Hi, we want a home training set for people who have lost the use of their right hand after a stroke. It's an air-driven glove that opens and closes each finger of the weak hand, plus a wired sensing glove for the healthy left hand, so the weak one copies it. Two spiked massage balls go in the box. It sells under our own home-health label and is made under contract, 20,000 sets a year. Aim for €30 ex works, without the desk unit.

One size for now: a hand 85 mm broad and 180 mm long. A helper has to get it onto a limp hand, and nothing hard may touch the skin. Both gloves with their lines stay under 300 g. Each finger should curl at least 160 degrees summed over its joints, the thumb 95. I want 0.1 N m left at the knuckle in the closed fist, and 0.15 N m to open a straight finger. It should hold a 300 g cup, and survive a finger held straight against full pressure, 0.35 N m at the knuckle. The healthy hand's fingers should register somewhere between 25 and 40 degrees of bend, and lifting one back 15 degrees must do no harm. A broken wire or pulled plug must never close the weak hand. Any electronics on the healthy wrist stay within 50 x 45 x 18 mm, cable plug aside.

The desk unit is fixed. It has one on/off valve per finger, 140 kPa to close (160 at the relief valve) and 85 kPa of suction. Its air socket is 42 x 23 mm, with a lip at each short side, 15.7 mm from its floor, and five nozzles, 4.3 mm thick and 5 mm long: two 9 mm apart, and 8.5 mm below them three at 9 mm pitch. Signals go through a Micro-B socket with 5 V and a two-wire data bus. The maker sews gloves and moulds small plastics. They can't blow-mould soft plastics, and all cloth is cut flat.

**Design reasoning**

## What the hand asks for

A hand 85 mm broad leaves about 21 mm for each finger, so whatever drives a finger must be narrower than that. The air supply sets the force: 140 kPa to close, 85 kPa of suction to open. The hard case for closing is the full fist, where everything that was stretched pulls back. The hard case for strength is a finger held straight at 160 kPa.

## One air muscle on the back of each digit

A folded bellows lies along each digit. Two polyester cords of 1.2 mm are stitched taut under the cloth strip that carries it. The cords keep their length, so a bellows that lengthens must curl the finger. Without them the neoprene would stretch instead. Suction shortens the bellows and opens the hand.

| Choice | Alternative, sized | Why it loses |
|---|---|---|
| Folded wall | Smooth tube, 16 mm, 0.6 mm wall | It must stretch by half: 12 MPa x 0.49 x 29 mm² = 171 N, against 23 N of thrust |
| Suction opens | Return spring of 0.15 N m | The fist has only 0.11 to 0.16 N m to spare, so the four fingers would not close |
| 14.6 mm effective diameter | 12 mm | 16 N of thrust leaves 0.03 N m in the fist |
| Axis 12 mm over the cords | 16 mm | More lever, but more stretch to pay for: 0.11 N m instead of 0.12 |
| Open palm, loops and fingertip pockets | Closed glove | Limp fingers would have to be threaded into five closed tubes |
| One switch per finger | Analogue bend sensors | On/off valves cannot use the finer signal, and the price aim has no room for it |

## Torque, finger by finger

The folds have a mean radius of 7.3 mm, so the area is 168 mm². That gives 23.5 N at 140 kPa, and 0.28 N m on the open hand over the 12 mm lever.

From the backward bow of the open hand to the fist, a middle finger turns 230 degrees over seven pitches, or 0.57 rad each. The bellows grows by 12 mm x 0.57 = 6.9 mm a pitch. At an estimated 1.55 N/mm that costs 10.7 N. Bending folds and cloth costs another 0.035 N m:

(23.5 - 10.7) N x 12 mm - 35 N mm = 0.12 N m.

The same sum gives 0.12 N m for index and ring, 0.11 for the little finger and 0.16 for the thumb. Opening a straight finger, 14.3 N x 12 mm = 0.17 N m; in the fist the folds help.

For the cup, take the hand half closed and a friction of 0.5. Each side must press with 3 N. The thumb has 0.22 N m over about 56 mm to its very end, which is 3.9 N.

## Folds that unbend instead of stretching

Each 14 mm pitch holds five round folds with 29 mm of wall, 0.6 mm thick. The fist takes about 27 mm of it at the crown. The lobes measure 19 mm across, within the 21 mm that each finger has. Roots of 12 mm help the tube to stay round under suction.

Soft plastics cannot be blown here, so the bellows is injection moulded in sections of one or two lobes, and air strips each off its core. The roots stretch by half on the way. That limits the core to 16.2 mm, and the crests are solid beyond it. Sections are hot-plate welded on solid rings 2.5 mm thick, hidden under the clips. Five kinds of section make all three lengths: 70, 84 and 98 mm.

## Holding a tube that wants to lift off

A bent bellows lifts each clip. At 160 kPa that is 16.2 N x 0.50 = 8.1 N, for in the fist it is bent by 0.50 rad a pitch from straight. Each clip is a pair of open hoops, 1.8 mm thick on the closed side, where I estimate 24 MPa. A 1.2 mm slit between the hoops lets the needle down to four stitch holes, so the clip is sewn on like a button while empty. The bellows is then squeezed in from the thumb's side.

Holders at both ends take thrust and moment. At 160 kPa that is 26.9 N x 12 mm = 0.32 N m, within the 0.35 asked for. Cloth alone would let them tip, so each is sewn through to an aluminium plate, which 1.5 mm neoprene covers on the skin side.

## Air lines and the keyed plug

Five 6 x 4 mm tubes run from a 40 x 24 x 16 mm manifold on the cuff, in bends of 15 mm radius. Colour sleeves tell them apart. Valves stay in the desk unit, which keeps weight off the hand. The plug repeats the nozzles' pattern, three under two, so it fits only one way. An O-ring of 1 mm in a gap of (5.9 - 4.3)/2 = 0.8 mm is squeezed by 20 %. Two side latches hold behind the socket's lips.

## A switch that fails open

On each healthy finger a sprung stem follows an upright anchor. As the finger bends, the stem comes out 4.2 mm and its ring joins two contacts, at about 30 degrees. Only a closed circuit closes the weak finger. Body and anchor are both sewn to one woven tape, so slack in the glove does not swallow the signal. The stem can also go in 3 mm, for a finger lifted back.

Five twin leads go to a small board on the wrist, which puts five switches on the two-wire bus. Four cores then reach the desk unit. Soft jaws in the box's wall grip the leads.

## Pieces and how they are made

| Pieces | Material | Process | What it asks of the shape |
|---|---|---|---|
| Panels, strips, straps | Neoprene 2 and 1.5 mm, stretch knit | Die-cut | Flat patterns, seam allowance 6 mm |
| Bellows sections | TPU 75 Shore A | Injection moulded, welded | Limited core, solid rings |
| 27 clips, 10 holders | White POM | Injection moulded | Open mouths, draft |
| Nipples, connectors, plug, stems | Black POM | Injection moulded | Draft; air ways formed by two tapered pins |
| Manifold, sensor blocks, wrist box | Black ABS | Injection moulded | Draft, 1 degree outside, 2 on the wrist box |
| 10 plates | Aluminium 5052-H32, 0.8 mm | Stamped | Edges tumbled round |
| Contacts, bridge rings | Brass, gold-plated | Stamped | Strip of 0.3 mm |
| Lead clamp | TPE | Injection moulded | Two equal jaws |

Bought: tube, ferrules, O-rings, screws, thread, sockets, lead plug, signal cable and balls. Springs are coiled from stainless wire, and the colour sleeves are cut from silicone tube. The small board is two-layer FR4, etched and reflowed.

## Order of assembly and repair

1. Weld each bellows, crimp it on its nipple and leak-test it.
2. Sew empty clips and root holders on strips, knuckle yoke and back panel, add linings and pads, close the fingertip pockets, and sew the digits to the back.
3. Press the bellows in from the little finger on, so that the next mouths lie free. Hook each tip holder on its bellows' neck, then sew it down.
4. Sew on the manifold and push on tubes and hose.
5. Test each sensor's contacts before its cap is glued, then sew it on.
6. Plug in the leads, close the wrist box and sew it on.

A leaking bellows can be pressed out of its clips and replaced, once its tip holder is unpicked; the holder is then sewn down again. Plug and wrist box open with screws; a glued sensor is replaced whole.

## Check against the brief

| Target | Verdict |
|---|---|
| Hand 85 x 180 mm, put on by a helper | To be tested |
| Nothing hard on the skin | Not yet met: neoprene covers every plate, but the linings end flush with theirs, both 16 mm, and the pads lap theirs by only 0.25 mm a side. Both must be cut larger |
| Under 300 g | To be tested: estimate 170 + 43 g for the gloves and 32 g for hose and cable, 245 g in all. That is with 0.2 m of hose, as drawn; each further metre adds about 94 g, so 0.8 m would miss. The buyer must say how far off the desk unit stands |
| Curl 160 degrees, thumb 95 | To be tested: drawn for 180 to 200, thumb 110, on an estimated fold rate |
| 0.1 N m in the fist | To be tested: 0.11 at the little finger, on an estimated fold rate |
| 0.15 N m to open | To be tested: 0.17, if the cloth does not slip back along the finger |
| 300 g cup | To be tested: 3.9 N at the thumb for 3 N |
| 0.35 N m, finger held straight | To be tested |
| Registers at 25 to 40 degrees; 15 back | To be tested on the four fingers, where the blocks may tilt on soft cloth: about 30 as drawn; 15 back takes 2 of the 3 mm of overtravel. To be tested on the thumb, where the sensor sits 44 degrees round the side |
| Broken wire or pulled plug | Met for the sensor leads: an open circuit reads as an open hand. To be tested for the signal cable: the desk unit must take a silent bus as an open hand, which the buyer has to confirm |
| Wrist box 50 x 45 x 18 mm | Met: 44 x 40 x 16, ears included |
| Air and signal sockets | Met: plug 33 x 22 mm, 41.6 over its latches, in 42 x 23; catches at 15.5 mm behind lips at 15.7; 5.5 mm of room for 5 mm nozzles; Micro-B plug on the cable |
| €30, 20,000 sets a year | Not costed; switches, five shared bellows sections and one clip for all digits serve it. The maker must first time and price the sewing of 540,000 clips a year |

The trade-offs are mine. The glove trains a slack or mildly spastic hand and will not force a clenched one. Fold life is unknown, and so is that of the clips at 24 MPa: both must be cycled before release. In the fist I expect the tube to stay round to about 100 kPa of suction, little more than the 85 it gets; if a moulded one flattens sooner, its wall must grow. The driven glove also has 16 welds, the price of not blowing the tubes, and 37 clips and holders to sew.

design.py (build123d, millimetres) builds the pieces and their assembly, and ends with product, the parts list, where each made piece names the folder of its shop programs. Part 1 of 3:

FILE: design.py
"""Pneumatic hand rehabilitation glove (right hand) with its wired mirror glove (left hand) and two massage balls."""
import cmath
import functools
import math
from bisect import bisect
from itertools import accumulate

from build123d import *


def frame(x=0, y=0, z=0, yaw=0, pitch=0, roll=0):
    """A place whose x axis is turned by yaw, then raised by pitch, and which is rolled about that axis."""
    return Pos(x, y, z) * Rot(Z=yaw) * Rot(Y=-pitch) * Rot(X=roll)


# ---- The two hands: origin at the wrist, x toward the fingers, z out of the back of the hand
RIGHT_PITCH, RIGHT_ROLL = -6, 44
RIGHT = frame(-147, -5, 116, -74, RIGHT_PITCH, RIGHT_ROLL)
LEFT = frame(136, -77, 134, -97, -13, -20)  # on the seam between back and palm

# ---- Cloth: knit-faced neoprene on the driven glove and the straps, a lighter one on the mirror glove
# Every piece is die-cut flat. Straps, loops and bindings are only rolled; the panels that seams and hand make round are drawn as worn
CLOTH, KNIT, TAPE = 2.0, 1.5, 2.0
SEAM_ALLOWANCE, LAP = 6, 3  # round the flat pattern of a panel; what the overlocker's knife leaves of it, and by which rolled pieces lap
CLOTH_RATE = 20  # N mm to bend one pitch of a strip about its side seams by a radian
STAY_D, THREAD_D = 1.2, 0.5  # two polyester cords, which do not stretch, are stitched along the underside of each digit; top stitching

# ---- Mouldings
INSIDE_R, DRAFT, SHUT_OFF = 0.6, 1, 4  # the last: degrees by which steel leans where it shuts on steel
TAPER = math.tan(math.radians(DRAFT))

# ---- Bellows: polyether TPU of 75 Shore A, moulded in the bow of the open hand, to which it springs back when it is vented
PITCH, BOW = 14, 5  # from clip to clip; degrees by which the tube is bowed backwards at each clip in the open hand
AXIS_H = 10  # bellows axis over the cloth
BOW_R = PITCH / math.radians(BOW)
CREST_R, SHOULDER_R, NECK_R, BUTTON_R, BUTTON_T = 9.5, 8.9, 3.2, 4.5, 3.8  # a lobe is a high fold between two lower ones
SEAT_R, ROOT_R = 7.9, 6  # two small folds lie under each clip; deep roots keep the tube round under suction, even when it is drawn out
CRESTS = (SEAT_R, SHOULDER_R, CREST_R, SHOULDER_R, SEAT_R)
FOLD_STEP, FOLD_BEND, BELLOWS_WALL = 2.6, 0.6, 0.6  # 29 mm of wall to a pitch; the fist takes 27 of them at the crown and 22 at the sides
FOLD_RATE = 1.55  # N for each mm that a pitch lengthens, over the stroke to the fist
STACK_L = len(CRESTS) * FOLD_STEP
LAND_R, LAND_L, BORE_R = SEAT_R, PITCH - STACK_L, ROOT_R - BELLOWS_WALL  # a solid ring joins the small folds under each clip, stiffens the tube, and takes the weld
CORE_R = 1.5 * BORE_R  # the roots stretch by half as air strips them off the core; beyond this the crests are solid
LAND_BOW_R = LAND_L / math.radians(BOW)
LOBE_X = LAND_L / 2 + FOLD_STEP  # from a clip's middle to the lobe
SOCKET_R, SOCKET_WALL, END_CONE, NECK_CORE = 4.3, 0.7, 0.8, (1.6, 3.5)  # the cuff on the nipple; the last flank's slope; the neck's hollow
# Sections: name, lobes, and which end of the tube they are
BELLOWS = {"Pneumatic bellows root": (1, "root"), "Pneumatic bellows long root": (2, "root"),
           "Pneumatic bellows single": (1, None), "Pneumatic bellows double": (2, None), "Pneumatic bellows tip": (1, "tip")}

# ---- Clips and holders. They are sewn on like buttons while they are empty, and the bellows is then squeezed into their mouths
CLIP_R, CLIP_CROWN, CLIP_W, CLIP_FOOT, SLIT, SLIT_END = 9.5, 9.1, 6.8, 9.6, 1.2, 9
CLIP_OFF = -0.3
THROAT, MOUTH, MOUTH_FLARE = 7, 24, 12  # the mouth opens toward the thumb, raised by MOUTH degrees, and widens outward
CLIP_PLAY, SINK, STITCH_D, BORE_EASE = 0.1, 0.5, 1.1, 0.4  # the stitches draw the soles into the cloth; no edge of a bore meets a fold
SLIT_FLOOR, SLIT_INNER, CLIP_STITCHES = 1, 6.2, (-5.1, -1.7, 1.7, 5.1)  # the needle comes down the slit, whose floor keeps the thread off the bellows
BACKING, BACKING_R = (6, 14, 0.5), 1.5  # woven tape under the strip, through which both stitches of a clip go
HOLDER_R, HOLDER_CROWN, HOLDER_FOOT, TIP_T, KEYHOLE = 7.4, 7.8, 8.2, 3.6, 4.9
TIP_REAR = END_CONE - LOBE_X - 0.25  # the bellows' end bears on this face of the tip holder
TOE = [(0, 14, 2.4), (4.6, 13.6, 2.1), (6.6, 8, 1.5)]  # toe, heel and ears take the bellows' moment. Rows: reach, width, height
HEEL = [(0, 14, 2.6), (3, 13.6, 2.3), (7, 9, 1.5)]
EAR, EAR_ROOT, EAR_END, HOOD_WALL, HOOD_CORE = (3, 1.5), 2.6, 7, 2.2, 14  # two ears, deepest at their roots, reach in beside the nearest folds; the root holder's hood is cored
HOLDER_STITCHES, STITCH_X, THREAD_TOPS = (10.5, 10.4), -0.3, (1.95, 1.7)  # four holes, along and across; their middle; where the thread lies on heel and toe
STIFFENER, STIFFENER_R = (16, 14, 0.8), 2  # each holder's stitches go through this plate under the strip
LININGS = {"Lining": ([(42, 28)], 16), "Thumb lining": ([2, (150, 10.5), 2], 16)}  # an arch from seam to seam between the tip holder's plate and the nail: path, length
PADS = {1: ("Knuckle pad", 12.5, 120), 2: ("Long knuckle pad", 16.5, 145)}  # it lines the root's plate and backings, and ties the strip to the back: by the root's lobes; degrees, radius
PAD_WIDE, PAD_BACK, PAD_SINK = 14.5, 11, 0.3  # a pad begins this far behind its holder; the plates sink into pads and linings

# ---- Air lines: PU tube 6 x 4 on barbs
TUBE_D, TUBE_BORE, SLEEVE_D, SLEEVE_BORE, SLEEVE_L = 6, 4, 7.5, 5.5, 9
BARB_D, SHANK_D, BARB_L, AIR_D = 4.8, 4.2, 7, 2.4
FLANGE_D, FLANGE_T, GROOVE_D, ROOT_WALL, ROOT_SNAP = 10.6, 1.1, 6, 1.8, 0.4  # the root holder's wall snaps in between the nipple's two flanges
NIPPLE_D, NIPPLE_RIDGE, NIPPLE_WALL = 7.4, 0.14, 1.1  # its spigot in the bellows' cuff
FERRULE_D, FERRULE_BORE, FERRULE_L = 9.3, 8.5, 3.8  # crimped: it presses the cuff down on the spigot's ridges

# ---- Digits of the driven glove: the cloth under the root holder, and the sections of the bellows from there out
DIGITS = {
    "thumb": (frame(38.5, 40, -11.5, 19, -48, -59), ("long root", "double", "tip")),
    "index": (frame(60, 24.5, 20.3, -5, -10, -20), ("long root", "double", "double", "tip")),
    "middle": (frame(73, -0.5, 22.9, -12.5, -9, -6), ("root", "double", "single", "double", "tip")),
    "ring": (frame(74, -21.5, 21.5, -20, -14, 10), ("root", "double", "single", "double", "tip")),
    "little": (frame(77, -42, 13.6, -34.5, -15.5, 27), ("root", "double", "double", "tip")),
}
SECTIONS = {digit: [f"Pneumatic bellows {name}" for name in row[1]] for digit, row in DIGITS.items()}
WELDS = {digit: [0, *accumulate(BELLOWS[name][0] for name in names)] for digit, names in SECTIONS.items()}  # where each section begins, in pitches
STARTS = {digit: [k for k, name in zip(WELDS[digit], row[1]) if name != "single"] for digit, row in DIGITS.items()}  # where each bone begins: a single section lengthens the first
PITCHES = {digit: welds[-1] for digit, welds in WELDS.items()}
JOINT_K, END_JOINT_K, CORD_DEPTH = 0.3, 0.5, CLOTH  # each of the wearer's joints lies this many pitches into a section; the taut cords lie between strip and backings
CURL = {"thumb": (50, 60), "index": (70, 80, 50), "middle": (70, 80, 50), "ring": (70, 80, 50), "little": (60, 75, 45)}  # degrees from straight, from the knuckle out
LEAN = {"thumb": 0, "index": 17, "middle": 7, "ring": -8, "little": -26}  # the outer bellows lean outward on their fingers, which close side by side
WORK_KPA, PEAK_KPA, STROKE_S = 140, 160, 1  # what the desk unit gives, and 85 kPa of suction
HELD_TORQUE = 0.35  # N m that a digit must bear when its finger is held straight against the peak pressure

# ---- Strips: flat tongues from the knuckles to the fingertips; the thumb's begins on the back panel, and is a deep stall beyond the web
STRIP_FULL, STRIP_DEEP, STALL_DEEP = 2.6, 5, 9  # its section's fullness; how far its last goes on under the edge, on a finger and on the thumb
TONGUE_X, TONGUE_L, POCKET_SUNK = 2, 14, 5  # where the tongue's round end begins, beyond the tip holder, and its length; a pocket's last is widest this far over the seam, so the two meet in an edge
# Kinds of digit: one that has it; half width; the pocket's seam under the tip holder, and its rise in degrees; rows of pitches and the edge's depth under the crown
KINDS = {"Index": ("index", 13.5, (5.3, 0), [(2.35, 4.2), (4.3, 5.2)]), "Finger": ("middle", 13, (5.3, 0), [(1.45, 4), (4.3, 5.2)]),
         "Little": ("little", 12.5, (5.3, 0), [(1.5, 4), (3.3, 5.1)]), "Thumb": ("thumb", 14.5, (13, 14), [(-2.1, 5), (0, 6), (1.5, 10), (2.6, 17)])}
KIND = {"thumb": "Thumb", "index": "Index", "middle": "Finger", "ring": "Finger", "little": "Little"}
LOOPS = {"Finger loop": ("Finger", 4.9, 18, 19), "Little loop": ("Little", 3.95, 16, 13)}  # its middle in pitches, width, depth under its ends
LOOP_SEAM = 5  # its ends are caught in the overlock of the strip's edge, this far under the crown
POCKETS = {"Fingertip pocket": ("Finger", -22, (21, 18, 13)), "Little pocket": ("Little", -22, (15, 13, 9.5)), "Thumb pocket": ("Thumb", -30, (8, 13, 12))}  # its mouth; depths from there to the holder
LOOP = {digit: "Little loop" if digit == "little" else "Finger loop" for digit in list(DIGITS)[1:]}
POCKET = {digit: f"{kind} pocket" if digit in ("thumb", "little") else "Fingertip pocket" for digit, kind in KIND.items()}

# ---- The last of the back panel. Rows: x, y from, y to, height over the seam, fullness (2 an ellipse, 4 nearly square)
BACK_ROWS = [(-4, -29, 29, 29, 2.6), (12, -32, 31, 29, 2.7), (35, -41, 38, 27, 2.6), (58, -46.5, 42, 23.8, 2), (76, -53, 42.5, 20.8, 1.8), (95, -61, 50.5, 17.1, 1.7)]
BACK_SPAN, YOKE_SPAN, BACK_ACROSS = (2, 80), (80, 92), (-57.5, 34)  # loop-faced cloth for the tab's hooks; before it a yoke of stretch cloth over the knuckles

# ---- Mirror glove. Digits: the seam's plane under the sensor; length; radius there and at the end; how far the gusset leans at the end; the sensor beside the middle, turned and rolled; the binding
MIRROR_DIGITS = {
    "thumb": (frame(61.5, -79.5, 0, -34), 18, (11.5, 10), 0.3, (-7.5, 0, 44), "Wide binding"),
    "index": (frame(65, -41, 0, -10), 41, (11, 10), 0.3, (-1.8, -1, 16), "Wide binding"),
    "middle": (frame(83, -2.5, 0, -2.5), 48, (11, 10), 0.15, (-0.5, 2, 11), "Wide binding"),
    "ring": (frame(87, 18.5, 0, 0), 42, (10.4, 9.4), 0.15, (-1.8, 3, 5), "Middle binding"),
    "little": (frame(90, 38, 0, 3), 31, (9, 8.2), 0.15, (-2.4, 1, 3), "Narrow binding"),
}
BINDING_R = {row[-1]: row[2][1] for row in MIRROR_DIGITS.values()}
SEAM_ANGLES, TUCK, BINDING_W, BINDING_LAP = (58, 50), 13, 3, 0.6  # the side seams from a finger's crown, at sensor and end; how far a gusset reaches back into the palm, and into its binding
# The back is cut in one with its fingers. Its outline before each digit, and beyond the last, where it is hollowed for the wrist opening
MIRROR_OUTLINE = [
    [(-50, -30), (-8, -30.5), (2, -31.5), (3, -37), (1, -47), (6, -54), (17, -61), (29, -70), (42, -78)],
    [(56, -65), (47, -59), (40, -53), (42, -48), (52, -47.5)],
    [(58, -29.5), (50, -25), (45.5, -20.5), (48, -16), (60, -13)],
    [(79, 8.4)],
    [(84, 28.8)],
    [(61, 40), (38, 35.5), (21, 30), (14.5, 23.5), (8.5, 16), (-2, 11), (-50, 11)],
]
MIRROR_SLOPE, MIRROR_SPAN, MIRROR_ACROSS, LAST_FLOOR = 1.4, (-7, 138), (-100, 53), 6  # the back rises from its seam with this slope; its last falls away this far round it
MIRROR_CROWN, MIRROR_FALL = (15, 5.5), 65  # the most that it rises at the wrist and on the fingers; the length over which that falls
MIRROR_GRID, MIRROR_BAND = (2.5, 1.6), 6  # its sections, and the points on them; so many to a face
# The palm. Rows round its seam: x, y; how far its wall leans that way (at the webs); the radius with which it turns under the hand
PALM_SEAM = [
    (-46, -20, 0, 0, 17), (-28, -31, 0, 0, 18), (-11, -32, 0, 0, 18), (-1, -36.5, 0, 0, 15), (2, -47, 0, 0, 10), (7, -54, 0, 0, 9), (18, -61.5, 0, 0, 9), (32, -71.5, 0, 0, 8), (47, -81.5, 0, -1, 8), (62, -91.5, -1.5, -2.5, 7),
    (79, -91, 0, 0, 6), (74, -72.5, 2, 3.5, 6), (58, -64.5, 2, 3.5, 6), (47, -58.5, 8, 2, 6), (41, -52, 12, 0, 6), (50, -48.5, 5, 0, 6), (62, -50.5, 0, -1, 6), (76, -53, 0, -1, 6),
    (87, -44, 0, 0, 6), (80, -33, 0, 4, 6), (66, -30.5, 2, 3.5, 6), (53, -26.5, 11, 0, 6), (46, -20.5, 18, 0, 6), (55, -14.5, 11, -1, 6), (70, -12.5, 3, -2, 6), (88, -12.5, 0, -3, 6),
    (104, 0, 0, 0, 6), (110, 34, 0, 0, 6), (96, 46.5, 0, 2.5, 7), (80, 44, 0, 2.5, 8), (61, 40, 0, 1.5, 9), (42, 37, 0, 1, 11), (26, 37.5, 0, 0, 14), (9, 35, 0, 0, 17), (-6, 28, 0, 0, 18), (-26, 26, 0, 0, 18), (-46, 12, 0, 0, 17),
]
PALM_DEPTH, PALM_RISE = 26, 0.11  # under the seam at the wrist; less for each mm toward the fingers
PALM_TURN, PALM_SPAN = Rot(Z=-14), (-17, 73.5)  # it ends along the line of the webs
MIRROR_CURL = (-15, 90)  # how far the wearer bends a finger back and forward
THUMB_STITCH, STITCH_GAP, PIPING_D = [(40, -49), (36, -46), (30, -41), (24, -34), (19, -26)], 1.4, 4  # two rows of top stitching; the binding of wrist strap and opening is rolled round a cord

# ---- Straps. Path: straights and (angle, inside radius); edges: distance along the path, y from, y to
HOOK_T, HOOK_R = 1, 2  # hook tape under the cuff's end, the tab and the flap
CUFF_R, CUFF_CROWN, CUFF_ARC, CUFF_LAP, CUFF_W = 18, 46, 60, 26, 12  # the radius at its sides; the radius and the degrees of its top; it opens under the wrist, where its end laps its start
CUFF_SIDE, CUFF_EASE = 180 - CUFF_ARC / 2, round((CLOTH + HOOK_T) / (1 + math.cos(math.radians(CUFF_ARC / 2))), 1)
CUFF_PATH = [CUFF_LAP, (CUFF_SIDE, CUFF_R), (CUFF_ARC, CUFF_CROWN), (CUFF_SIDE, CUFF_R + CUFF_EASE), CUFF_LAP]
CUFF_TOP = frame(-1, 0, 31)  # the middle of its inner face, on the back of the wrist
PAD_L, PAD_W, PAD_R = 27, 30, 6  # a tongue on the cuff's rear edge, between manifold and wrist
TAB_AT = frame(21, 20.3, 29.5, 54, -15, -6)
TAB_PATH = [21, (71, 32), 17]
TAB_EDGES = [(0, -5, 2), (4, -9, 4.5), (17, -16, 1.5), (31, -19.5, -3), (42, -29, -7), (54, -38, -11), (66, -44, -15), (79, -39, -18)]
TAB_STITCH = [(5, -8), (16.5, -2.5), (38, -13), (31, -20)]  # corners of the box stitch: along the path, y
PALM_FROM, WEB_ARC, WEB_R = 66, 118, 17  # the palm strap laps the tab from here, rounds the thumb's web, and crosses the palm to the heel of the hand
PALM_PATH = [18, (WEB_ARC, WEB_R), 58, (66, 25), 4]
PALM_EDGES = [(0, -28, -16), (10, -33, -18), (24, -43, -23), (39, -49, -30), (54, -51, -31), (80, -52, -24), (115, -47, -22), (146, -42, -24)]
GUARD_LEAD = 20  # a second layer keeps the strap's edge off the web; it begins this many degrees up the tab's bend
GUARD_PATH = [(GUARD_LEAD, TAB_PATH[1][1] - 2 * CLOTH), 22, (WEB_ARC, WEB_R - CLOTH), 14]
GUARD_EDGES = [(0, -44, -22), (6, -48, -20), (17, -51, -20), (31, -57, -24), (46, -59, -31), (62, -55, -33), (79, -50, -33)]
TAB_HOOK_FROM, TAB_HOOK_BEND, TAB_HOOK_EDGES = 3, 22, [(0, -6, 2), (13, -14, 0), (26, -16.5, -3)]
WRIST_AT = LEFT * frame(-15.5, -4.5, 21.5, 90.5, 4, 22)
WRIST_R, WRIST_FLAT, WRIST_LAP, FLAP_BEND, FLAP_L = 23, 20, 18, 24, 28  # one strap goes round the wrist, hooks on its own start, and ends in a free flap
WRIST_PATH = [WRIST_LAP, (180, WRIST_R - (CLOTH + HOOK_T) / 2), WRIST_FLAT, (180, WRIST_R), WRIST_FLAT, (FLAP_BEND, 25), FLAP_L]
WRIST_EDGES = [(0, -12, 16), (16, -3, 18), (36, -12, 12), (60, -24, 14), (95, -25, 23), (160, -25, 25), (184, -21, 30), (195, -18, 35), (201, -9, 37), (208, -4, 38), (224, 2, 36), (237, 4, 28), (241.5, 6, 21), (243.5, 10, 15)]
WRIST_START = WRIST_AT * Pos(WRIST_FLAT / 2 - WRIST_LAP, 0, -CLOTH - HOOK_T)
FLAP_STITCH = (-3, 36)  # across the strap, where the flap begins
CUFF_HOOK, FLAP_HOOK, FLAP_HOOK_AT = (22, 10, HOOK_T), (16, 18, HOOK_T), (1, 7)

# ---- Manifold: origin in the middle of its front
MANIFOLD = RIGHT * frame(-10, -1, 44.4)
MANIFOLD_W, MANIFOLD_H, MANIFOLD_R, MANIFOLD_L, COVER_L, EDGE_R, WALL = 40, 24, 5, 8, 8, 1.5, 1.3
PORTS = {"thumb": (4.5, 4.5), "index": (9, -4), "middle": (0, -4), "ring": (-9, -4), "little": (-4.5, 4.5)}
TUBE_WAYS = {"thumb": [(17, 22, 47.5), (30, 43, 24)], "index": [(24, 14, 40)], "middle": [(30, 2, 41)], "ring": [(32, -12, 40)], "little": [(15, -19, 47), (42, -31, 35)]}  # what each tube passes, on the hand
TUBE_OUT, TUBE_IN = {"thumb": 13, "index": 7, "middle": 6, "ring": 7, "little": 12}, 11  # from a barb's root to the nearest corner, at the manifold and at the holder
TUBE_BEND = 15  # the least that this tube bears without kinking
SLEEVE_FROM = {"index": 7}  # a colour sleeve sits where its tube's first bend ends, or this much further on
PORT_D, BARREL_D, SHOULDER_D, END_PLAY = 5.2, 5, 6.8, 0.2
SCREW_Y, SCREW_Z, BOSS_D, PILOT_D = 13.5, 4, 4.6, 1.7
LUG_L, LUG_W, LUG_T, LUG_HOLES = 6.5, 30, 1.6, [(x, y) for x in (2.2, 4.6) for y in (-13, 13)]  # body and cover are each sewn down by a lug, beside the barbs
HOSE_BEND, HOSE_R, HOSE_TAIL = 90, 25, 25

# ---- Hose plug: origin at the roots of its barbs, x toward the hose
PLUG_W, PLUG_H, PLUG_L, PLUG_FRONT, PLUG_PLATE, FACE_T = 33, 22, 23, -3.8, 2.6, 3
PLUG_SEAT, PLUG_WALL = PLUG_FRONT - 1.25, 1.4  # under the screws' heads; of the shroud
HEAD_D, HEAD_L, PLUG_BARREL_D, GATE_FLAT = 7.6, 2.2, 6.6, 0.3  # each barb is a piece of its own, whose head is trapped between plug and face; a flat sinks its gate
PORT_FRONT = PLUG_FRONT - HEAD_L / 2
NOZZLE_D, NOZZLE_IN, GLAND_D, GLAND_L = 4.3, 3.6, 5.9, 1.35  # the desk unit's nozzles squeeze O-rings 4 x 1 by 20 %
PLUG_SCREWS = [(11.4, 4.5), (-11.4, 4.5)]
LATCH_L, LATCH_W, LATCH_T, LATCH_GAP, CATCH_X, CATCH = 21, 7, 1.7, 2.4, 12.5, 1  # two latches, squeezed with 9 N to unplug
LATCH_RIBS, RIB = (15.5, 17.7, 19.9), 0.5
SMALL_SCREW, SMALL_PILOT, SMALL_CLEAR, SMALL_HEAD, SMALL_BOSS = (2, 8), 1.6, 2.3, 4.2, 4.4  # in the plug and the wrist box

# ---- Sensor: origin on the cloth under its gap
SENSOR_W, SENSOR_H, SENSOR_REAR, SENSOR_FRONT, STEM_H = 10.6, 10.6, -17, -3.5, 6
ANCHOR_REAR, ANCHOR_L, ANCHOR_W, ANCHOR_H, ANCHOR_WALL = 7.5, 5.5, 9.5, 14, 1.2
KNUCKLE_X = (SENSOR_FRONT + ANCHOR_REAR) / 2  # where the link folds
STEM_D, STEM_NOSE, GUIDE_D, GUIDE_FRONT = 3.4, 1.4, 5.6, 0.5
LINK, LINK_R, LINK_SINK = (16, 9, 0.5), 1, 0.3  # woven tape under the gap, sewn on with both blocks: they turn about it, however slack the glove is
FLANGE_L, FLANGE_Y = 3, 3.5  # flat ends with two holes, through which the blocks are sewn on
STEM_TRAVEL, OVERTRAVEL, STEM_PLAY = 4.2, 3, 0.1  # the finger, bent back, takes 2 mm of the overtravel
CHAMBER, CHAMBER_R, SENSOR_WALL = 5.8, 1.5, 1.5
CAP_L, CAP_WALL, TAG_L, TAG_EYE = 5.5, 1, 3, 0.8  # the cap covers the contacts' solder tags, which stand out behind the body
COLLAR_D, COLLAR_L, CUP_D, CUP_L, PEG_D = 5.6, 3.2, 3.9, 2.2, 1.8  # the collar is the stem's rear bearing; its cup takes the spring, round a peg
STRIP_T, CONTACT_W, CONTACT_TIP, BRIDGE_D, BRIDGE_BORE = 0.3, 2.2, 1.95, 5.3, 2.6  # gold-plated brass: the bridge in the stem joins the two contacts' feet
CONTACT_Y, TANG_X, TANG_L, TANG_BITE, DOVETAIL = 3.1, -10.5, 3, 0.04, 0.06  # a leg's inner face; a tang on each of its edges bites into the dovetailed groove
SPRING_D, SPRING_WIRE, SPRING_COILS, SPRING_FREE = 3.5, 0.3, 10, 15.5  # 1.3 N with the finger straight, 0.4 N on the contacts
WIRE_D, LEAD_D, GROMMET_D, GROMMET_L = 0.8, 1.7, 4.8, 2.5  # hot-melt in the cap anchors the lead behind its solder joints
LEAD_WAYS = {  # what each lead passes, on the hand
    "thumb": [(15, -45, 14), (7, -55, 10), (-1, -60, 9), (-6, -65, 10), (12, -72, 8)],
    "index": [(16, -23, 19), (21, -12, 18), (31, -10, 18), (31, -25, 17), (29, -37, 16)],
    "middle": [(15, -22, 20), (17, -7, 19), (29, -1, 19), (46, -3, 18)],
    "ring": [(14, -21, 21), (15, -7, 21), (13, 7, 20), (22, 16, 18), (48, 15, 18)],
    "little": [(13, -20, 22), (12, -5, 23), (8, 12, 22), (9, 24, 18), (27, 30, 15), (50, 33, 13)],
}

# ---- Wrist box: origin under its middle
BOX = WRIST_AT * Pos(-WRIST_FLAT / 2, 0, -WRIST_R) * Rot(Y=-45) * Pos(0, -1.3, WRIST_R + CLOTH - 0.3) * Rot(Z=-78)
BOX_L, BOX_W, BOX_R, BASE_H, LID_H, LID_BEVEL = 33, 44, 13, 7, 9, 3.5
BOX_WALL, BOX_FLOOR, TONGUE_T, TONGUE_H = 2.2, 1.2, 1.1, 1.2
LID_ROUNDS = (1.5, 1)  # the bevel's edges, outside and inside
HEAD_SEAT = 4  # two screws from below clamp base, board and lid; the strap folds away from them
EAR_L, EAR_W, EAR_T, EAR_PITCH = 3.4, 12, 1.6, 2.6  # an ear under each socket is sewn on through four holes, 5 mm or more inside the strap's edge
BOARD_L, BOARD_W, BOARD_R, BOARD_T, BOARD_SCREWS = 28, 39, 10.5, 1, [(-5.5, 15.5), (5.5, -15.5)]
BOARD_TONGUE = (1.35, 10.4)  # it carries the signal socket out into the wall
LAMP_AT, LAMP_D = (0, -15.5), 1.5  # the lid's hole over the pilot lamp
CLAMP, CLAMP_RIM, CLAMP_SQUEEZE, LEAD_PITCH = (2.5, 15.4, 4.3), 1.2, 0.3, 2.8  # the lid squeezes two jaws of 80 Shore A on the five leads
CLAMP_BORE = 0.55  # each wire has a groove of its own, narrower than the wire
CABLE_D, CABLE_WAY = 3.5, [(111, -4, 198), (125, 31, 207), (160, 62, 211), (205, 81, 199), (232, 95, 165), (241, 105, 122), (240, 127, 59), (236, 162, 13)]
CABLE_END = frame(226, 215, 2.35, -85)

# ---- Balls: where they lie, and how far their long axes lean back
BALL_R, BALL_HALF, BALL_WALL, SPIKE_L, SPIKE_D, SPIKE_TIP, SPIKE_PITCH = 27, 38, 1, 5.5, 5, 1.2, 7.3
BALLS, BALL_LEAN = [(-83, -83), (49, -114)], 37


# ================================================================ cloth
def even(rows, step):
    """Rows at even steps, on curves that pass through the given ones and never overshoot them."""
    steps = [math.hypot(b[0] - a[0], max(abs(v - u) for u, v in zip(a[1:4], b[1:4]))) for a, b in zip(rows, rows[1:])]
    rates = [[(v - u) / h for u, v in zip(a, b)] for a, b, h in zip(rows, rows[1:], steps)]
    slopes = [rates[0], *([2 * p * q / (p + q) if p * q > 0 else 0 for p, q in zip(a, b)] for a, b in zip(rates, rates[1:])), rates[-1]]
    out, count = [], max(round(sum(steps) / step), 6)
    for i in range(count + 1):
        s, k = i * sum(steps) / count, 0
        while k < len(steps) - 1 and s > steps[k]:
            s, k = s - steps[k], k + 1
        t, h = s / steps[k], steps[k]
        out.append([(1 + 2 * t) * (1 - t) ** 2 * a + t * (1 - t) ** 2 * h * p + t * t * (3 - 2 * t) * b + t * t * (t - 1) * h * q for a, b, p, q in zip(rows[k], rows[k + 1], slopes[k], slopes[k + 1])])
    return out


def nosed(rows, length):
    """The rows, closed by a dome."""
    x, y0, y1, h, n = rows[-1]
    return [*rows, *((x + length * math.sin(a), y0 * math.cos(a), y1 * math.cos(a), (h + 1) * math.cos(a) - 1, n - (n - 2) * a / 1.4) for a in (0.3, 0.6, 0.85, 1.1, 1.3, 1.45))]


def arch(x, y0, y1, h, n, count=16):
    """Points and tangents of a last's section, from 1 below the seam on one side to the other; closer where it turns."""
    turns = [k * math.pi / 240 for k in range(241)]
    fine = [Vector(x, (y0 + y1) / 2 + (y1 - y0) / 2 * math.copysign(abs(math.cos(t)) ** (2 / n), math.cos(t)), (h + 1) * abs(math.sin(t)) ** (2 / n) - 1) for t in turns]
    ways = [Vector(0, 0, 1), *((b - a).normalized() for a, b in zip(fine, fine[2:])), Vector(0, 0, -1)]
    run = [0, *accumulate((b - a).length + (v - u).length * h / 2 for a, b, u, v in zip(fine, fine[1:], ways, ways[1:]))]
    spots = [(min(bisect(run, s := run[-1] * k / count) - 1, 239), s) for k in range(count + 1)]
    between = lambda values, i, s: values[i] + (values[i + 1] - values[i]) * ((s - run[i]) / (run[i + 1] - run[i]))
    return [(between(fine, i, s), between(ways, i, s)) for i, s in spots]


def last(rows, wall=0, bend=None):
    """The solid through the rows, or that solid with cloth of this thickness over it. bend gives the place of the section at each x."""
    rows, wires = even(rows, 4 if rows[0][3] > 12 else 2.8), []
    grid = [arch(*row) for row in rows]
    for i, section in enumerate(grid):
        before, after = grid[max(i - 1, 0)], grid[min(i + 1, len(grid) - 1)]
        points = [p + way.cross(b[0] - a[0]).normalized() * wall for (p, way), a, b in zip(section, before, after)]
        if i in (0, len(grid) - 1):
            points = [Vector(sum(q.X for q in points) / len(points), p.Y, p.Z) for p in points]
        if bend and not wall:  # a bent last stands deeper than the cloth over it
            points[0].Z = points[-1].Z = -2
        ends = [Vector(0, 0, (points[1] - points[0]).length), Vector(0, 0, -(points[-1] - points[-2]).length)]
        wire = Wire([Edge.make_spline(points, ends, parameters=list(range(len(points))), scale=False), Edge.make_line(points[-1], points[0])])
        wires.append(bend(rows[i][0]) * Pos(-rows[i][0], 0, 0) * wire if bend else wire)
    return Solid.make_loft(wires)


def on_rows(rows, place=Location(), bend=None, side=1):
    """A last through rows, as a function of the cloth over it. side -1: it hangs under the seam."""
    return lambda wall: (place * last(rows, wall, bend)).mirror(Plane.XY) if side < 0 else place * last(rows, wall, bend)


def inset(grid, depth):
    """A grid of points, moved square to the surface through them."""
    at = lambda i, j: grid[min(max(i, 0), len(grid) - 1)][min(max(j, 0), len(grid[0]) - 1)]
    return [[p + (at(i, j + 1) - at(i, j - 1)).cross(at(i + 1, j) - at(i - 1, j)).normalized() * depth for j, p in enumerate(row)] for i, row in enumerate(grid)]


def on_grid(outside, first, last):
    """The last under cloth whose outside goes through a grid of points, as a function of the cloth over it.
    Its first and its last row lie flat, square to these ways."""
    def flat(points, way):
        plane = Plane(sum(points, Vector()) / len(points), z_dir=way)
        return [p.project_to_plane(plane) for p in points]

    def solid(wall):
        grid = inset(outside, KNIT - wall)
        grid[0], grid[-1] = flat(grid[0], first), flat(grid[-1], last)
        skin = Shell.make_loft([Wire([Edge.make_spline(row, parameters=list(range(len(row))))]) for row in grid]).face()
        rims = [min(skin.edges(), key=lambda edge: edge.distance_to(row[len(row) // 2])) for row in (grid[0], grid[-1])]
        chords = [Edge.make_line(rim @ 0, rim @ 1) for rim in rims]
        ends = [edge for edge in skin.edges() if edge not in rims]
        return Solid(Shell([skin, Face.make_surface_from_curves(ends[0], ends[1].reversed()), *(Face(Wire(pair)) for pair in zip(rims, chords))]))

    return solid


class Panel:
    """Cloth as it lies on a last, from its seam at z = 0, over a span along x and one across. side -1: it lies under the seam."""

    def __init__(self, last, span, thick=CLOTH, side=1, across=(-200, 200)):
        self.last, self.span, self.thick, self.side, self.across = functools.cache(last), span, thick, side, across

    def build(self):
        outside, inside = self.last(self.thick), self.last(0)
        with BuildPart() as panel:
            add(outside)
            with Locations((sum(self.span) / 2, sum(self.across) / 2, self.side * 50)):
                Box(self.span[1] - self.span[0], self.across[1] - self.across[0], 100, mode=Mode.INTERSECT)
            add(inside, mode=Mode.SUBTRACT)
        return panel.part


class Strap:
    """Cloth that is cut flat and rolled: it starts along +x, curls toward -z, and its inner face is z = 0."""

    def __init__(self, path, edges, thick=CLOTH):
        self.path, self.thick = path, thick
        self.lengths = [math.radians(p[0]) * (p[1] + thick / 2) if isinstance(p, tuple) else p for p in path]
        self.length = sum(self.lengths)
        self.width = None if isinstance(edges, list) else edges
        self.edges = [(0, -edges / 2, edges / 2), (self.length, -edges / 2, edges / 2)] if self.width else even([*edges[:-1], (self.length, *edges[-1][1:])], 2.5)

    def at(self, s):
        """The place on the inner face, s along the strap."""
        place = Location()
        for part, length in zip(self.path, self.lengths):
            share = min(max(s / length, 0), 1)
            place *= Pos(0, 0, -part[1]) * Rot(Y=part[0] * share) * Pos(0, 0, part[1]) if isinstance(part, tuple) else Pos(part * share, 0, 0)
            s -= length
        return place

    def build(self):
        point = lambda s, y, z: (self.at(s) * Pos(0, y, z)).position
        flat = lambda s, z: (point(s, 0, z).X, point(s, 0, z).Z)
        marks = [0, *accumulate(self.lengths)]
        with BuildPart() as strap:
            with BuildSketch(Plane.XZ):
                with BuildLine():
                    for part, a, b in zip(self.path, marks, marks[1:]):
                        for z in (0, self.thick):
                            ThreePointArc(flat(a, z), flat((a + b) / 2, z), flat(b, z)) if isinstance(part, tuple) else Line(flat(a, z), flat(b, z))
                    for s in (0, self.length):
                        Line(flat(s, 0), flat(s, self.thick))
                make_face()
            extrude(amount=self.width / 2 if self.width else 100, both=True)
            for side, way in () if self.width else ((1, -1), (2, 1)):  # trimmed to its curved edges
                beyond = lambda s: -0.1 if s == 0 else 0.1 if s > self.length - 0.01 else 0
                curves = [Edge.make_spline([(self.at(row[0]) * Pos(beyond(row[0]), row[side], z)).position for row in self.edges], parameters=list(range(len(self.edges))))
                          for z in (-0.4, self.thick + 0.4)]
                add(Solid.extrude(Face.make_surface_from_curves(*curves), (0, way * 200, 0)), mode=Mode.SUBTRACT)
        return strap.part


def station(k, pitches):
    """The crown of a strip, k pitches from the root holder. It runs straight under both holders."""
    bent, radius = min(max(k, 0.5), pitches - 0.5) - 0.5, BOW_R + AXIS_H
    return Pos(PITCH / 2, 0, radius) * Rot(Y=-BOW * bent) * Pos((k - 0.5 - bent) * PITCH, 0, -radius)


def from_tip(kind, k):
    """A station, from the plane of the pocket's seam under the tip holder: the origin of strip and pocket."""
    digit, _, (depth, rise), _ = KINDS[kind]
    return Rot(Y=rise) * Pos(0, 0, depth) * station(PITCHES[digit], PITCHES[digit]).inverse() * station(k, PITCHES[digit])


def strip_edge(kind):
    """Pitches, and the depth of the strip's edge there. Along the pocket it lies in the seam's plane."""
    pitches = PITCHES[KINDS[kind][0]]
    return [*KINDS[kind][3], *((k, from_tip(kind, k).position.Z + 0.4) for k in (pitches - 1.7, pitches + TONGUE_X / PITCH))]


def strip_panel(kind):
    (digit, half, (seam, rise), _), edge, rows = KINDS[kind], strip_edge(kind), []
    pitches, height = PITCHES[digit], max(depth for _, depth in edge) + (STALL_DEEP if digit == "thumb" else STRIP_DEEP) - CLOTH
    for k, depth in ((edge[0][0] - 0.8, edge[0][1]), *edge[1:]):
        wide = (half - CLOTH * (depth - CLOTH) / height) / (1 - (1 - (depth - CLOTH) / (height + 1)) ** STRIP_FULL) ** (1 / STRIP_FULL)  # the last's half width that gives this depth
        rows.append(((k - pitches) * PITCH, -wide, wide, height, STRIP_FULL))
    bend = lambda x: from_tip(kind, pitches + x / PITCH) * Pos(0, 0, -CLOTH - height)
    nose = TONGUE_L / math.sqrt(1 - (1 - (seam - TONGUE_L / 2 * math.tan(math.radians(rise))) / (height + CLOTH + 1)) ** 2) - CLOTH
    return Panel(on_rows(nosed(rows, nose), bend=bend), (from_tip(kind, edge[0][0]).position.X, 40), across=(-half, half))


def pocket_panel(name):
    """A boat, whose bow rises to the tongue's end."""
    kind, mouth, depths = POCKETS[name]
    grown = lambda size, depth: size / math.sqrt(1 - ((POCKET_SUNK + 1) / (depth + CLOTH + POCKET_SUNK + 1)) ** 2) - CLOTH  # the last's size that gives this one at the seam
    rows = [(mouth - LAP + (TONGUE_X + LAP - mouth) * i / (len(depths) - 1), -grown(KINDS[kind][1], depth), grown(KINDS[kind][1], depth), depth + POCKET_SUNK, 2) for i, depth in enumerate(depths)]
    return Panel(on_rows(nosed(rows, grown(TONGUE_L, depths[-1])), Pos(0, 0, -POCKET_SUNK), side=-1), (mouth, 40), side=-1)


def loop_strap(name):
    kind, _, width, depth = LOOPS[name]
    radius = KINDS[kind][1] - CLOTH - 0.2
    return Strap([depth - radius, (180, radius), depth - radius], width)


def rounded(corners):
    """A closed outline with its corners cut off."""
    return [a + (b - a) * share for a, b in zip(corners, [*corners[1:], corners[0]]) for share in (0.25, 0.75)]


@functools.cache
def mirror_outline():
    """The seam round the mirror glove's back, as complex numbers."""
    corners = []
    for before, (place, length, radii, *_) in zip(MIRROR_OUTLINE, MIRROR_DIGITS.values()):
        root, end = (radius * math.sin(math.radians(angle)) for radius, angle in zip(radii, SEAM_ANGLES))
        side = [(2, root), (length - 4, end), (length, end)]
        corners += [*before, *(tuple((place * Pos(x, way * y)).position)[:2] for way in (-1, 1) for x, y in side[::-way])]
    return rounded(rounded([complex(*corner) for corner in (*corners, *MIRROR_OUTLINE[-1])]))


def on_back(x, y):
    """The outside of the mirror glove's back. It swells like a cushion: it rises with the harmonic mean of the distances to the seam all round, toward its crown."""
    rays = [corner - complex(x, y + 1e-4) for corner in mirror_outline()]
    nearness = sum(math.tan(cmath.phase(b / a) / 2) * (1 / abs(a) + 1 / abs(b)) for a, b in zip(rays, [*rays[1:], rays[0]]))
    limit = LAST_FLOOR if nearness < 0 else MIRROR_CROWN[1] + (MIRROR_CROWN[0] - MIRROR_CROWN[1]) * math.exp(-((x / MIRROR_FALL) ** 2))
    return Vector(x, y, limit * math.tanh(2 * MIRROR_SLOPE / nearness / limit))


@functools.cache
def back_grid():
    steps = lambda low, high, step: [low + step * i for i in range(round((high - low) / step) + 1)]
    return [[on_back(x, y) for y in steps(*MIRROR_ACROSS, MIRROR_GRID[1])] for x in steps(MIRROR_SPAN[0] - 5, MIRROR_SPAN[1], MIRROR_GRID[0])]


def mirror_back_last(wall):
    grid, sections = inset(back_grid(), KNIT - wall), []
    for i in (0, -1):
        grid[i] = [Vector(back_grid()[i][0].X, p.Y, p.Z) for p in grid[i]]
    for row in grid:
        sides = Wire.make_polygon([row[-1], *(Vector(p.X, p.Y, -2 * LAST_FLOOR) for p in (row[-1], row[0])), row[0]], close=False)
        ways = [row[1] - row[0], *((b - a) / 2 for a, b in zip(row, row[2:])), row[-1] - row[-2]]
        bands = [Edge.make_spline(row[j : j + MIRROR_BAND + 1], [ways[j], ways[j + MIRROR_BAND]], parameters=list(range(MIRROR_BAND + 1)), scale=False) for j in range(0, len(row) - 1, MIRROR_BAND)]
        sections.append(Wire([*bands, *sides.edges()]))
    return Solid.make_loft(sections)


def mirror_palm_last():
    """From the seam down, each point of the wall follows a Bezier curve to the flat of the palm."""
    feet, rings = [Vector(x + dx, y + dy) for x, y, dx, dy, _ in PALM_SEAM], []
    low = lambda p, share=1: Vector(p.X, p.Y, share * (PALM_RISE * p.X - PALM_DEPTH))
    for t in (-0.06, 0.05, 0.17, 0.3, 0.45, 0.62, 0.8, 1):
        weights, ring = ((1 - t) ** 3, 3 * t * (1 - t) ** 2, 3 * t * t * (1 - t), t**3), []
        for i, (x, y, *_, radius) in enumerate(PALM_SEAM):
            inward = Vector(0, 0, 1).cross(feet[(i + 1) % len(feet)] - feet[i - 1]).normalized()
            poles = Vector(x, y), low(feet[i], 0.6), low(feet[i] + inward * (radius / 5)), low(feet[i] + inward * radius)
            ring.append((PALM_TURN.inverse() * Pos(sum((pole * weight for pole, weight in zip(poles, weights)), Vector()))).position)
        rings.append(ring)
    return on_grid(rings, (0, 0, 1), (PALM_TURN.inverse() * Pos(-PALM_RISE, 0, 1)).position)


def gusset_last(digit):
    """A tapering finger, which is squarer and drawn in where it enters the palm."""
    _, length, radii, lean, *_ = MIRROR_DIGITS[digit]
    rings = []
    for x in (-TUCK - 3 + (length + TUCK + 6) * i / 6 for i in range(7)):
        radius, angle = (a + (b - a) * max(x, 0) / length for a, b in (radii, SEAM_ANGLES))
        square = lambda v, below: math.copysign(abs(v) ** (1 - 0.4 * below * ((length - x) / (length + TUCK)) ** 2), v)
        spots = [(square(math.sin(a), math.cos(a) < 0), square(math.cos(a), math.cos(a) < 0) - math.cos(math.radians(angle))) for a in (j * math.pi / 8 for j in range(1, 16))]
        rings.append([Vector(x, radius * (y * (1 + min(x + 4, 0) / 100) - lean * z * (1 + x / length) / 2), radius * z) for y, z in spots])
    return on_grid(rings, (1, 0, 0), (1, 0, 0))


HERE = Location()
PANELS = {
    "Back panel": Panel(on_rows(BACK_ROWS), BACK_SPAN, across=BACK_ACROSS),
    "Knuckle yoke": Panel(on_rows(BACK_ROWS), YOKE_SPAN, across=BACK_ACROSS),
    **{f"{kind} strip": strip_panel(kind) for kind in KINDS},
    **{name: pocket_panel(name) for name in POCKETS},
    "Mirror back": Panel(mirror_back_last, MIRROR_SPAN, KNIT),
    "Mirror palm": Panel(mirror_palm_last(), PALM_SPAN, KNIT, -1),
    **{f"Mirror {d} gusset": Panel(gusset_last(d), (-TUCK, row[1]), KNIT, -1) for d, row in MIRROR_DIGITS.items()},
}
STRAPS = {
    "Cuff": Strap(CUFF_PATH, CUFF_W),
    "Strap tab": Strap(TAB_PATH, TAB_EDGES),
    "Tab hook": Strap([TAB_PATH[0] - TAB_HOOK_FROM, (TAB_HOOK_BEND, TAB_PATH[1][1] - HOOK_T)], TAB_HOOK_EDGES, HOOK_T),
    "Palm strap": Strap(PALM_PATH, PALM_EDGES),
    "Web guard": Strap(GUARD_PATH, GUARD_EDGES),
    "Wrist strap": Strap(WRIST_PATH, WRIST_EDGES),
    **{name: Strap([(358, radius - KNIT)], BINDING_W, TAPE) for name, radius in BINDING_R.items()},
    **{name: loop_strap(name) for name in LOOPS},
    **{name: Strap([PAD_BACK + PITCH / 2, (arc, radius)], PAD_WIDE, KNIT) for name, arc, radius in PADS.values()},
    **{name: Strap(path, length, KNIT) for name, (path, length) in LININGS.items()},
}


def make_patch(size, radius):
    """A flat piece with round corners; its top is z = 0."""
    with BuildPart() as patch:
        with BuildSketch():
            RectangleRounded(*size[:2], radius)
        extrude(amount=-size[2])
    return patch.part


def make_cuff_pad():
    with BuildPart() as pad:
        with BuildSketch() as outline:
            Rectangle(PAD_L, PAD_W, align=(Align.MAX, Align.CENTER))
            fillet(outline.vertices().group_by(Axis.X)[0], PAD_R)
        extrude(amount=CLOTH)
    return pad.part


@functools.cache
def make_cloth(name):
    return {**PANELS, **STRAPS}[name].build()


# ================================================================ bellows, clips and holders
def bowed(length):
    """From the middle of a land, along its axis."""
    return Pos(0, 0, LAND_BOW_R) * Rot(Y=-math.degrees(length / LAND_BOW_R)) * Pos(0, 0, -LAND_BOW_R)


def land(radius, share=1):
    """A round solid along a land's bowed axis, or along this share of it."""
    return Solid.revolve(Face(Wire.make_circle(radius, Plane.YZ)), BOW * share, Axis((0, 0, LAND_BOW_R), (0, -1, 0)))


def folds(side, end=None):
    """The folds of one pitch as a solid, to the outside of their wall (side 1) or to its inside (-1).
    At the tube's root and tip the small fold is left out, and the lobe's flank goes down to the cuff or the neck."""
    inset = lambda radius, way: radius - BELLOWS_WALL / 2 + way * FOLD_BEND
    crests = CRESTS if side > 0 else [min(crest, CORE_R + BELLOWS_WALL) for crest in CRESTS]
    bends = [(n * FOLD_STEP / 2, inset(crests[n // 2], -1) if n % 2 else inset(ROOT_R, 1)) for n in range(2 * len(CRESTS) + 1)]  # their centres: root, crest, root ...
    if end == "root":
        bends[:3] = [(FOLD_STEP, inset(SOCKET_R - (side < 0) * (SOCKET_WALL - BELLOWS_WALL), 1))]
    if end == "tip":
        bends[-3:] = [(STACK_L - FOLD_STEP + END_CONE, inset(NECK_R, 1))]
    leans = [math.atan2(abs(b[1] - a[1]), b[0] - a[0]) + math.asin(2 * FOLD_BEND / math.dist(a, b)) for a, b in zip(bends, bends[1:])]

    def on_bend(n, angle):
        way = 1 if n % 2 else -1
        radius = FOLD_BEND + way * side * BELLOWS_WALL / 2
        return bends[n][0] + radius * math.sin(angle), bends[n][1] + way * radius * math.cos(angle)

    with BuildPart() as stack:
        with BuildSketch():
            with BuildLine():
                for n, (before, after) in enumerate(zip([0, *leans], [*leans, 0])):
                    ThreePointArc(*(on_bend(n, a) for a in (-before, (after - before) / 2, after)))
                for n, lean in enumerate(leans):
                    Line(on_bend(n, lean), on_bend(n + 1, -lean))
                Polyline(on_bend(0, 0), (bends[0][0], 0), (bends[-1][0], 0), on_bend(len(leans), 0))
            make_face()
            for x, align, left_out in ((0, Align.MIN, "root"), (STACK_L, Align.MAX, "tip")):
                if side > 0 and end != left_out:  # the land runs on to the fold's flank
                    with Locations((x, 0)):
                        Rectangle(FOLD_STEP / 2, LAND_R, align=(align, Align.MIN))
        revolve(axis=Axis.X)
    return stack.part


def stack_places(pitches):
    """Where the folds of each pitch begin, on the bellows' axis."""
    return list(accumulate([Pos(STACK_L, 0, 0) * bowed(LAND_L)] * (pitches - 1), lambda a, b: a * b, initial=Pos(LAND_L / 2, 0, AXIS_H)))


def holder_places(pitches):
    """The cloth under the root holder, under each clip and under the tip holder."""
    middles = [*[bowed(LAND_L / 2)] * (pitches - 1), Pos(LAND_L / 2, 0, 0)]
    return [HERE, *(place * Pos(STACK_L, 0, 0) * middle * Pos(0, 0, -AXIS_H) for place, middle in zip(stack_places(pitches), middles))]


def button():
    """The neck and the button that shut the bellows, from the end of its last fold."""
    seat = LOBE_X - END_CONE + TIP_REAR + TIP_T + CLIP_PLAY
    end = seat + BUTTON_T
    with BuildPart() as knob:
        with BuildSketch() as half:
            Polygon((0, 0), (end, 0), (end, BUTTON_R), (seat, BUTTON_R), (seat, NECK_R), (0, NECK_R), align=None)
            for corner, radius in (((seat, NECK_R), 0.35), ((seat, BUTTON_R), 0.8), ((end, BUTTON_R), 1.8)):
                fillet(half.vertices().sort_by_distance(corner)[0], radius)
        revolve(axis=Axis.X)
    return knob.part


def section_ends(name):
    """The middles of the lands before and behind a section, whose first pitch of folds begins at the origin."""
    places = stack_places(BELLOWS[name][0])
    return bowed(-LAND_L / 2), places[0].inverse() * places[-1] * Pos(STACK_L, 0, 0) * bowed(LAND_L / 2)

def bellows_skin(name, side):
    """The solid within a section's outer face (side 1) or inner face (-1)."""
    (lobes, end), radius = BELLOWS[name], LAND_R if side > 0 else BORE_R
    places = [stack_places(1)[0].inverse() * place for place in stack_places(lobes)]
    stacks = [place * folds(side, None if k else end) for k, place in enumerate(places)]
    lands = [place * Pos(STACK_L, 0, 0) * land(radius, 1 if k < lobes else 0.5) for k, place in enumerate(places, 1)]
    socket = SOCKET_R - (side < 0) * SOCKET_WALL
    start = turned([(FOLD_STEP - CUFF_L, socket), (FOLD_STEP, socket)]) if end == "root" else bowed(-LAND_L / 2) * land(radius, 0.5)
    if end == "tip":
        lands = [Pos(STACK_L - FOLD_STEP + END_CONE, 0, 0) * (button() if side > 0 else turned([(0, NECK_R - BELLOWS_WALL), NECK_CORE[::-1]]))]
    with BuildPart() as skin:
        add([start, *stacks, *lands])
    return skin.part


@functools.cache
def make_bellows(name):
    outside, inside = bellows_skin(name, 1), bellows_skin(name, -1)
    with BuildPart() as bellows:
        add(outside)
        add(inside, mode=Mode.SUBTRACT)
    return bellows.part


def holder_outline(half, crown, foot, bore, throat, mouth, flare=0, less=0, off=0):
    """A round crown on a flared foot, with a bore, and a mouth that opens mouth degrees round from +y. less: what the draft takes all round; off: the outside's middle."""
    half, crown, bore, throat = half - less, crown - less, bore + less, throat + 2 * less
    lip, reach = math.sqrt(max(bore**2 - throat**2 / 4, 0)), 2 * foot
    wide = throat / 2 + (reach - lip) * math.tan(math.radians(flare))
    with BuildSketch() as outline:
        with BuildLine():
            Polyline((off - half, AXIS_H), (off + less - foot, less - SINK), (off + foot - less, less - SINK), (off + half, AXIS_H))
            EllipticalCenterArc((off, AXIS_H), half, crown, 0, arc_size=180)
        make_face()
        fillet(outline.vertices().group_by(Axis.Y)[0], 0.6)
        with Locations(Pos(0, AXIS_H) * Rot(Z=mouth)):
            Polygon((0, 0), (lip - 0.2, -throat / 2), (reach, -wide), (reach, wide), (lip - 0.2, throat / 2), align=None, mode=Mode.SUBTRACT)
        with Locations((0, AXIS_H)):
            Circle(bore, mode=Mode.SUBTRACT)
        fillet([v for v in outline.vertices() if abs(v.X) > 1 and 3 < v.Y and abs(v.Y - AXIS_H) > 0.01 and math.hypot(v.X, v.Y - AXIS_H) > bore + 0.01], 0.5)
    return outline.sketch


def eased_bore(x0, x1, radius):
    """A bore on the bellows' axis, chamfered at both faces."""
    return turned([(x0 - 1, radius + BORE_EASE + 1), (x0 + BORE_EASE, radius), (x1 - BORE_EASE, radius), (x1 + 1, radius + BORE_EASE + 1)], z=AXIS_H)


def clip_blade(top=AXIS_H + CLIP_CROWN + 1):
    """The slit between a clip's two hoops, which goes on down inside its foot, and the holes in its floor."""
    with BuildPart() as blade:
        with BuildSketch(Plane.YZ):
            Polygon((0, SLIT_FLOOR), (SLIT_INNER, SLIT_FLOOR), (SLIT_INNER + 0.1, SLIT_END), (CLIP_FOOT + 0.5, SLIT_END), (CLIP_FOOT + 0.5, top), (0, top), align=None)
            mirror(about=Plane.YZ)
        extrude(amount=SLIT, both=True)
        with BuildSketch(Plane.XY.offset(SLIT_FLOOR)):
            Rectangle(SLIT, 3 * CLIP_FOOT)
        extrude(amount=top, taper=-DRAFT / 2, mode=Mode.INTERSECT)
        with Locations(*((0, y, -SINK) for y in CLIP_STITCHES)):
            Cylinder(STITCH_D / 2, SINK + SLIT_FLOOR, align=(Align.CENTER, Align.CENTER, Align.MIN))
    return blade.part


def make_clip():
    """Its faces lean together by the bow, as the folds beside them do."""
    outline, blade = holder_outline(CLIP_R, CLIP_CROWN, CLIP_FOOT, SEAT_R + CLIP_PLAY, THROAT, MOUTH, MOUTH_FLARE, off=CLIP_OFF), clip_blade()
    face = Plane(Pos(0, 0, AXIS_H) * bowed(LAND_L / 2) * Pos((CLIP_W - LAND_L) / 2, 0, 0) * Rot(Y=-90))
    with BuildPart() as clip:
        with BuildSketch(Plane.YZ):
            add(outline)
        extrude(amount=CLIP_W)
        split(bisect_by=face)
        mirror(about=Plane.YZ)
        add([blade, eased_bore(-CLIP_W / 2, CLIP_W / 2, SEAT_R + CLIP_PLAY)], mode=Mode.SUBTRACT)
    return clip.part


def barb(root, way):
    """The outside of a hose barb with two ridges for tube of 4 mm bore, as (x, radius) from its root to its tip."""
    return [(root + way * x, d / 2) for x, d in ((0, SHANK_D), (1.8, SHANK_D), (1.9, BARB_D), (4.1, SHANK_D), (4.2, BARB_D), (BARB_L, TUBE_BORE - 0.1))]


def turned(points, y=0, z=0):
    """A solid of revolution along x through (x, radius)."""
    face = Face(Wire.make_polygon([(points[0][0], 0), *points, (points[-1][0], 0)]))
    return Pos(0, y, z) * Solid.revolve(face, 360, Axis.X)


def air_way(x0, x1, y=0, z=0):
    """A bore that two tapered core pins form, meeting in its middle."""
    return turned([(x0, AIR_D / 2), ((x0 + x1) / 2, AIR_D / 2 - abs(x1 - x0) / 2 * math.tan(math.radians(0.6))), (x1, AIR_D / 2)], y, z)


def foot(root, way, rows, y=0):
    """A toe, heel or ear that reaches along x from a holder's face, its sole rising by the draft."""
    sections = [Plane.YZ.offset(root + way * reach) * Pos(y, height / 2 - SINK + reach * TAPER) * RectangleRounded(width, height, 0.5) for reach, width, height in rows]
    return loft(sections, ruled=True, mode=Mode.PRIVATE)


def holder_holes(middle=STITCH_X):
    return [(middle + a * HOLDER_STITCHES[0] / 2, b * HOLDER_STITCHES[1] / 2) for a in (-1, 1) for b in (-1, 1)]


def holder_feet(inner, outer, rows):
    """A toe or heel on a holder's outer face; two ears on the inner one, toward the folds."""
    way = math.copysign(1, inner - outer)
    reach = EAR_END - way * inner
    ear = [(0, EAR[0], EAR_ROOT), (reach, *(size - 2 * reach * TAPER + 0.1 for size in EAR))]
    return [foot(outer, -way, rows), *(foot(inner, way, ear, y) for _, y in holder_holes()[:2])]


CUFF_L = FERRULE_L + 0.15  # of the bellows, before its first fold
FERRULE_X = LOBE_X - CUFF_L
FLANGE_X = FERRULE_X - 0.05 - FLANGE_T  # the front flange's rear face, which carries the bellows' thrust
ROOT_REAR, ROOT_FRONT = FLANGE_X - ROOT_WALL, LOBE_X + 0.1
NIPPLE_ROOT = ROOT_REAR - CLIP_PLAY - FLANGE_T


def make_root_holder():
    """A wall with a keyhole, which takes pressure and suction from the nipple's flanges, and before it an open hood over the ferrule."""
    wall = holder_outline(HOLDER_R + 0.3, HOLDER_CROWN, HOLDER_FOOT, GROOVE_D / 2 + CLIP_PLAY, GROOVE_D - 2 * ROOT_SNAP, MOUTH, MOUTH_FLARE)
    hood = [Plane.YZ.offset(x) * holder_outline(HOLDER_R + 0.3, HOLDER_CROWN, HOLDER_FOOT, FLANGE_D / 2 + 2 * CLIP_PLAY, FLANGE_D + 2 * CLIP_PLAY, MOUTH, less=(x - FLANGE_X) * TAPER)
            for x in (FLANGE_X, ROOT_FRONT)]
    feet, floor = holder_feet(FLANGE_X, ROOT_REAR, HEEL), HOOD_WALL
    with BuildPart() as holder:
        with BuildSketch(Plane.YZ.offset(FLANGE_X)):
            add(wall)
        extrude(amount=-ROOT_WALL)
        loft(hood)
        with BuildSketch(Plane.YZ.offset(ROOT_FRONT)):
            with Locations((0, floor)):
                RectangleRounded(HOOD_CORE, AXIS_H - floor, INSIDE_R, align=(Align.CENTER, Align.MIN))
        extrude(amount=FERRULE_X - ROOT_FRONT, taper=DRAFT, mode=Mode.SUBTRACT)
        add(feet)
        with Locations(*holder_holes()):
            Cylinder(STITCH_D / 2, 2 * HEEL[0][2], mode=Mode.SUBTRACT)
    return holder.part


def make_tip_holder():
    """The bellows' neck snaps into its keyhole from the side."""
    outline, feet = holder_outline(HOLDER_R, HOLDER_CROWN, HOLDER_FOOT, NECK_R + CLIP_PLAY, KEYHOLE, 180, MOUTH_FLARE), holder_feet(TIP_REAR, TIP_REAR + TIP_T, TOE)
    with BuildPart() as holder:
        with BuildSketch(Plane.YZ.offset(TIP_REAR)):
            add(outline)
        extrude(amount=TIP_T)
        add(eased_bore(TIP_REAR, TIP_REAR + TIP_T, NECK_R + CLIP_PLAY), mode=Mode.SUBTRACT)
        add(feet)
        with Locations(*holder_holes()):
            Cylinder(STITCH_D / 2, 2 * TOE[0][2], mode=Mode.SUBTRACT)
    return holder.part


def make_stiffener():
    """Origin in the middle of its top."""
    plate = make_patch(STIFFENER, STIFFENER_R)
    with BuildPart() as stiffener:
        add(plate)
        with Locations(*holder_holes(0)):
            Cylinder(STITCH_D / 2, 4 * STIFFENER[2], mode=Mode.SUBTRACT)
    return stiffener.part


def make_thread(holes, first, second):
    """The stitches through four holes as one thread, which goes from the first level to the second, over to the next hole, and back."""
    out = math.copysign(THREAD_D / 3, second - first)
    levels = (first - out, second + out)
    with BuildPart() as thread:
        with BuildLine() as run:
            FilletPolyline(*((x, y, z) for n, (x, y) in enumerate(holes) for z in levels[:: -1 if n % 2 else 1]), radius=THREAD_D)
        with BuildSketch(Plane.XY.offset(levels[0])):
            with Locations(holes[0]):
                Circle(THREAD_D / 2)
        sweep(path=run.wire())
    return thread.part


def make_holder_thread(end):
    """From an ear under the plate to the heel (end 0) or the toe (-1), across that, and back to the other ear."""
    return make_thread([holder_holes()[i] for i in ((2, 0, 1, 3), (0, 2, 3, 1))[end]], THREAD_TOPS[end], -CLOTH - SINK - STIFFENER[2])


def make_nipple():
    """A barb for the finger tube, a groove between two flanges for the root holder, and a ridged spigot in the bellows' cuff."""
    r, end, rim, groove = NIPPLE_D / 2, FERRULE_X + FERRULE_L, FLANGE_D / 2, GROOVE_D / 2
    flanges = [(NIPPLE_ROOT, rim), (NIPPLE_ROOT + FLANGE_T, rim), (NIPPLE_ROOT + FLANGE_T, groove), (FLANGE_X, groove), (FLANGE_X, rim), (FLANGE_X + FLANGE_T, rim), (FLANGE_X + FLANGE_T, r)]
    ridges = [point for x in (FERRULE_X + 0.55, FERRULE_X + 2.15) for point in ((x, r), (x + 0.1, r + NIPPLE_RIDGE), (x + 0.6, r + NIPPLE_RIDGE), (x + 1.3, r))]
    with BuildPart() as nipple:
        add(turned([*barb(NIPPLE_ROOT, -1)[::-1], *flanges, *ridges, (end, r - 0.2)]))
        add(turned([(FERRULE_X, r - NIPPLE_WALL - 0.1), (end, r - NIPPLE_WALL)]), mode=Mode.SUBTRACT)
        add(air_way(NIPPLE_ROOT - BARB_L, FERRULE_X), mode=Mode.SUBTRACT)
    return nipple.part


def make_ring(outside, bore, length):
    """A plain ring along x."""
    with BuildPart() as ring:
        with BuildSketch(Plane.YZ):
            Circle(outside / 2)
            Circle(bore / 2, mode=Mode.SUBTRACT)
        extrude(amount=length)
    return ring.part


# ================================================================ manifold and air lines
MANIFOLD_REAR = -MANIFOLD_L - COVER_L
SCREWS = [(SCREW_Y, SCREW_Z), (-SCREW_Y, SCREW_Z)]
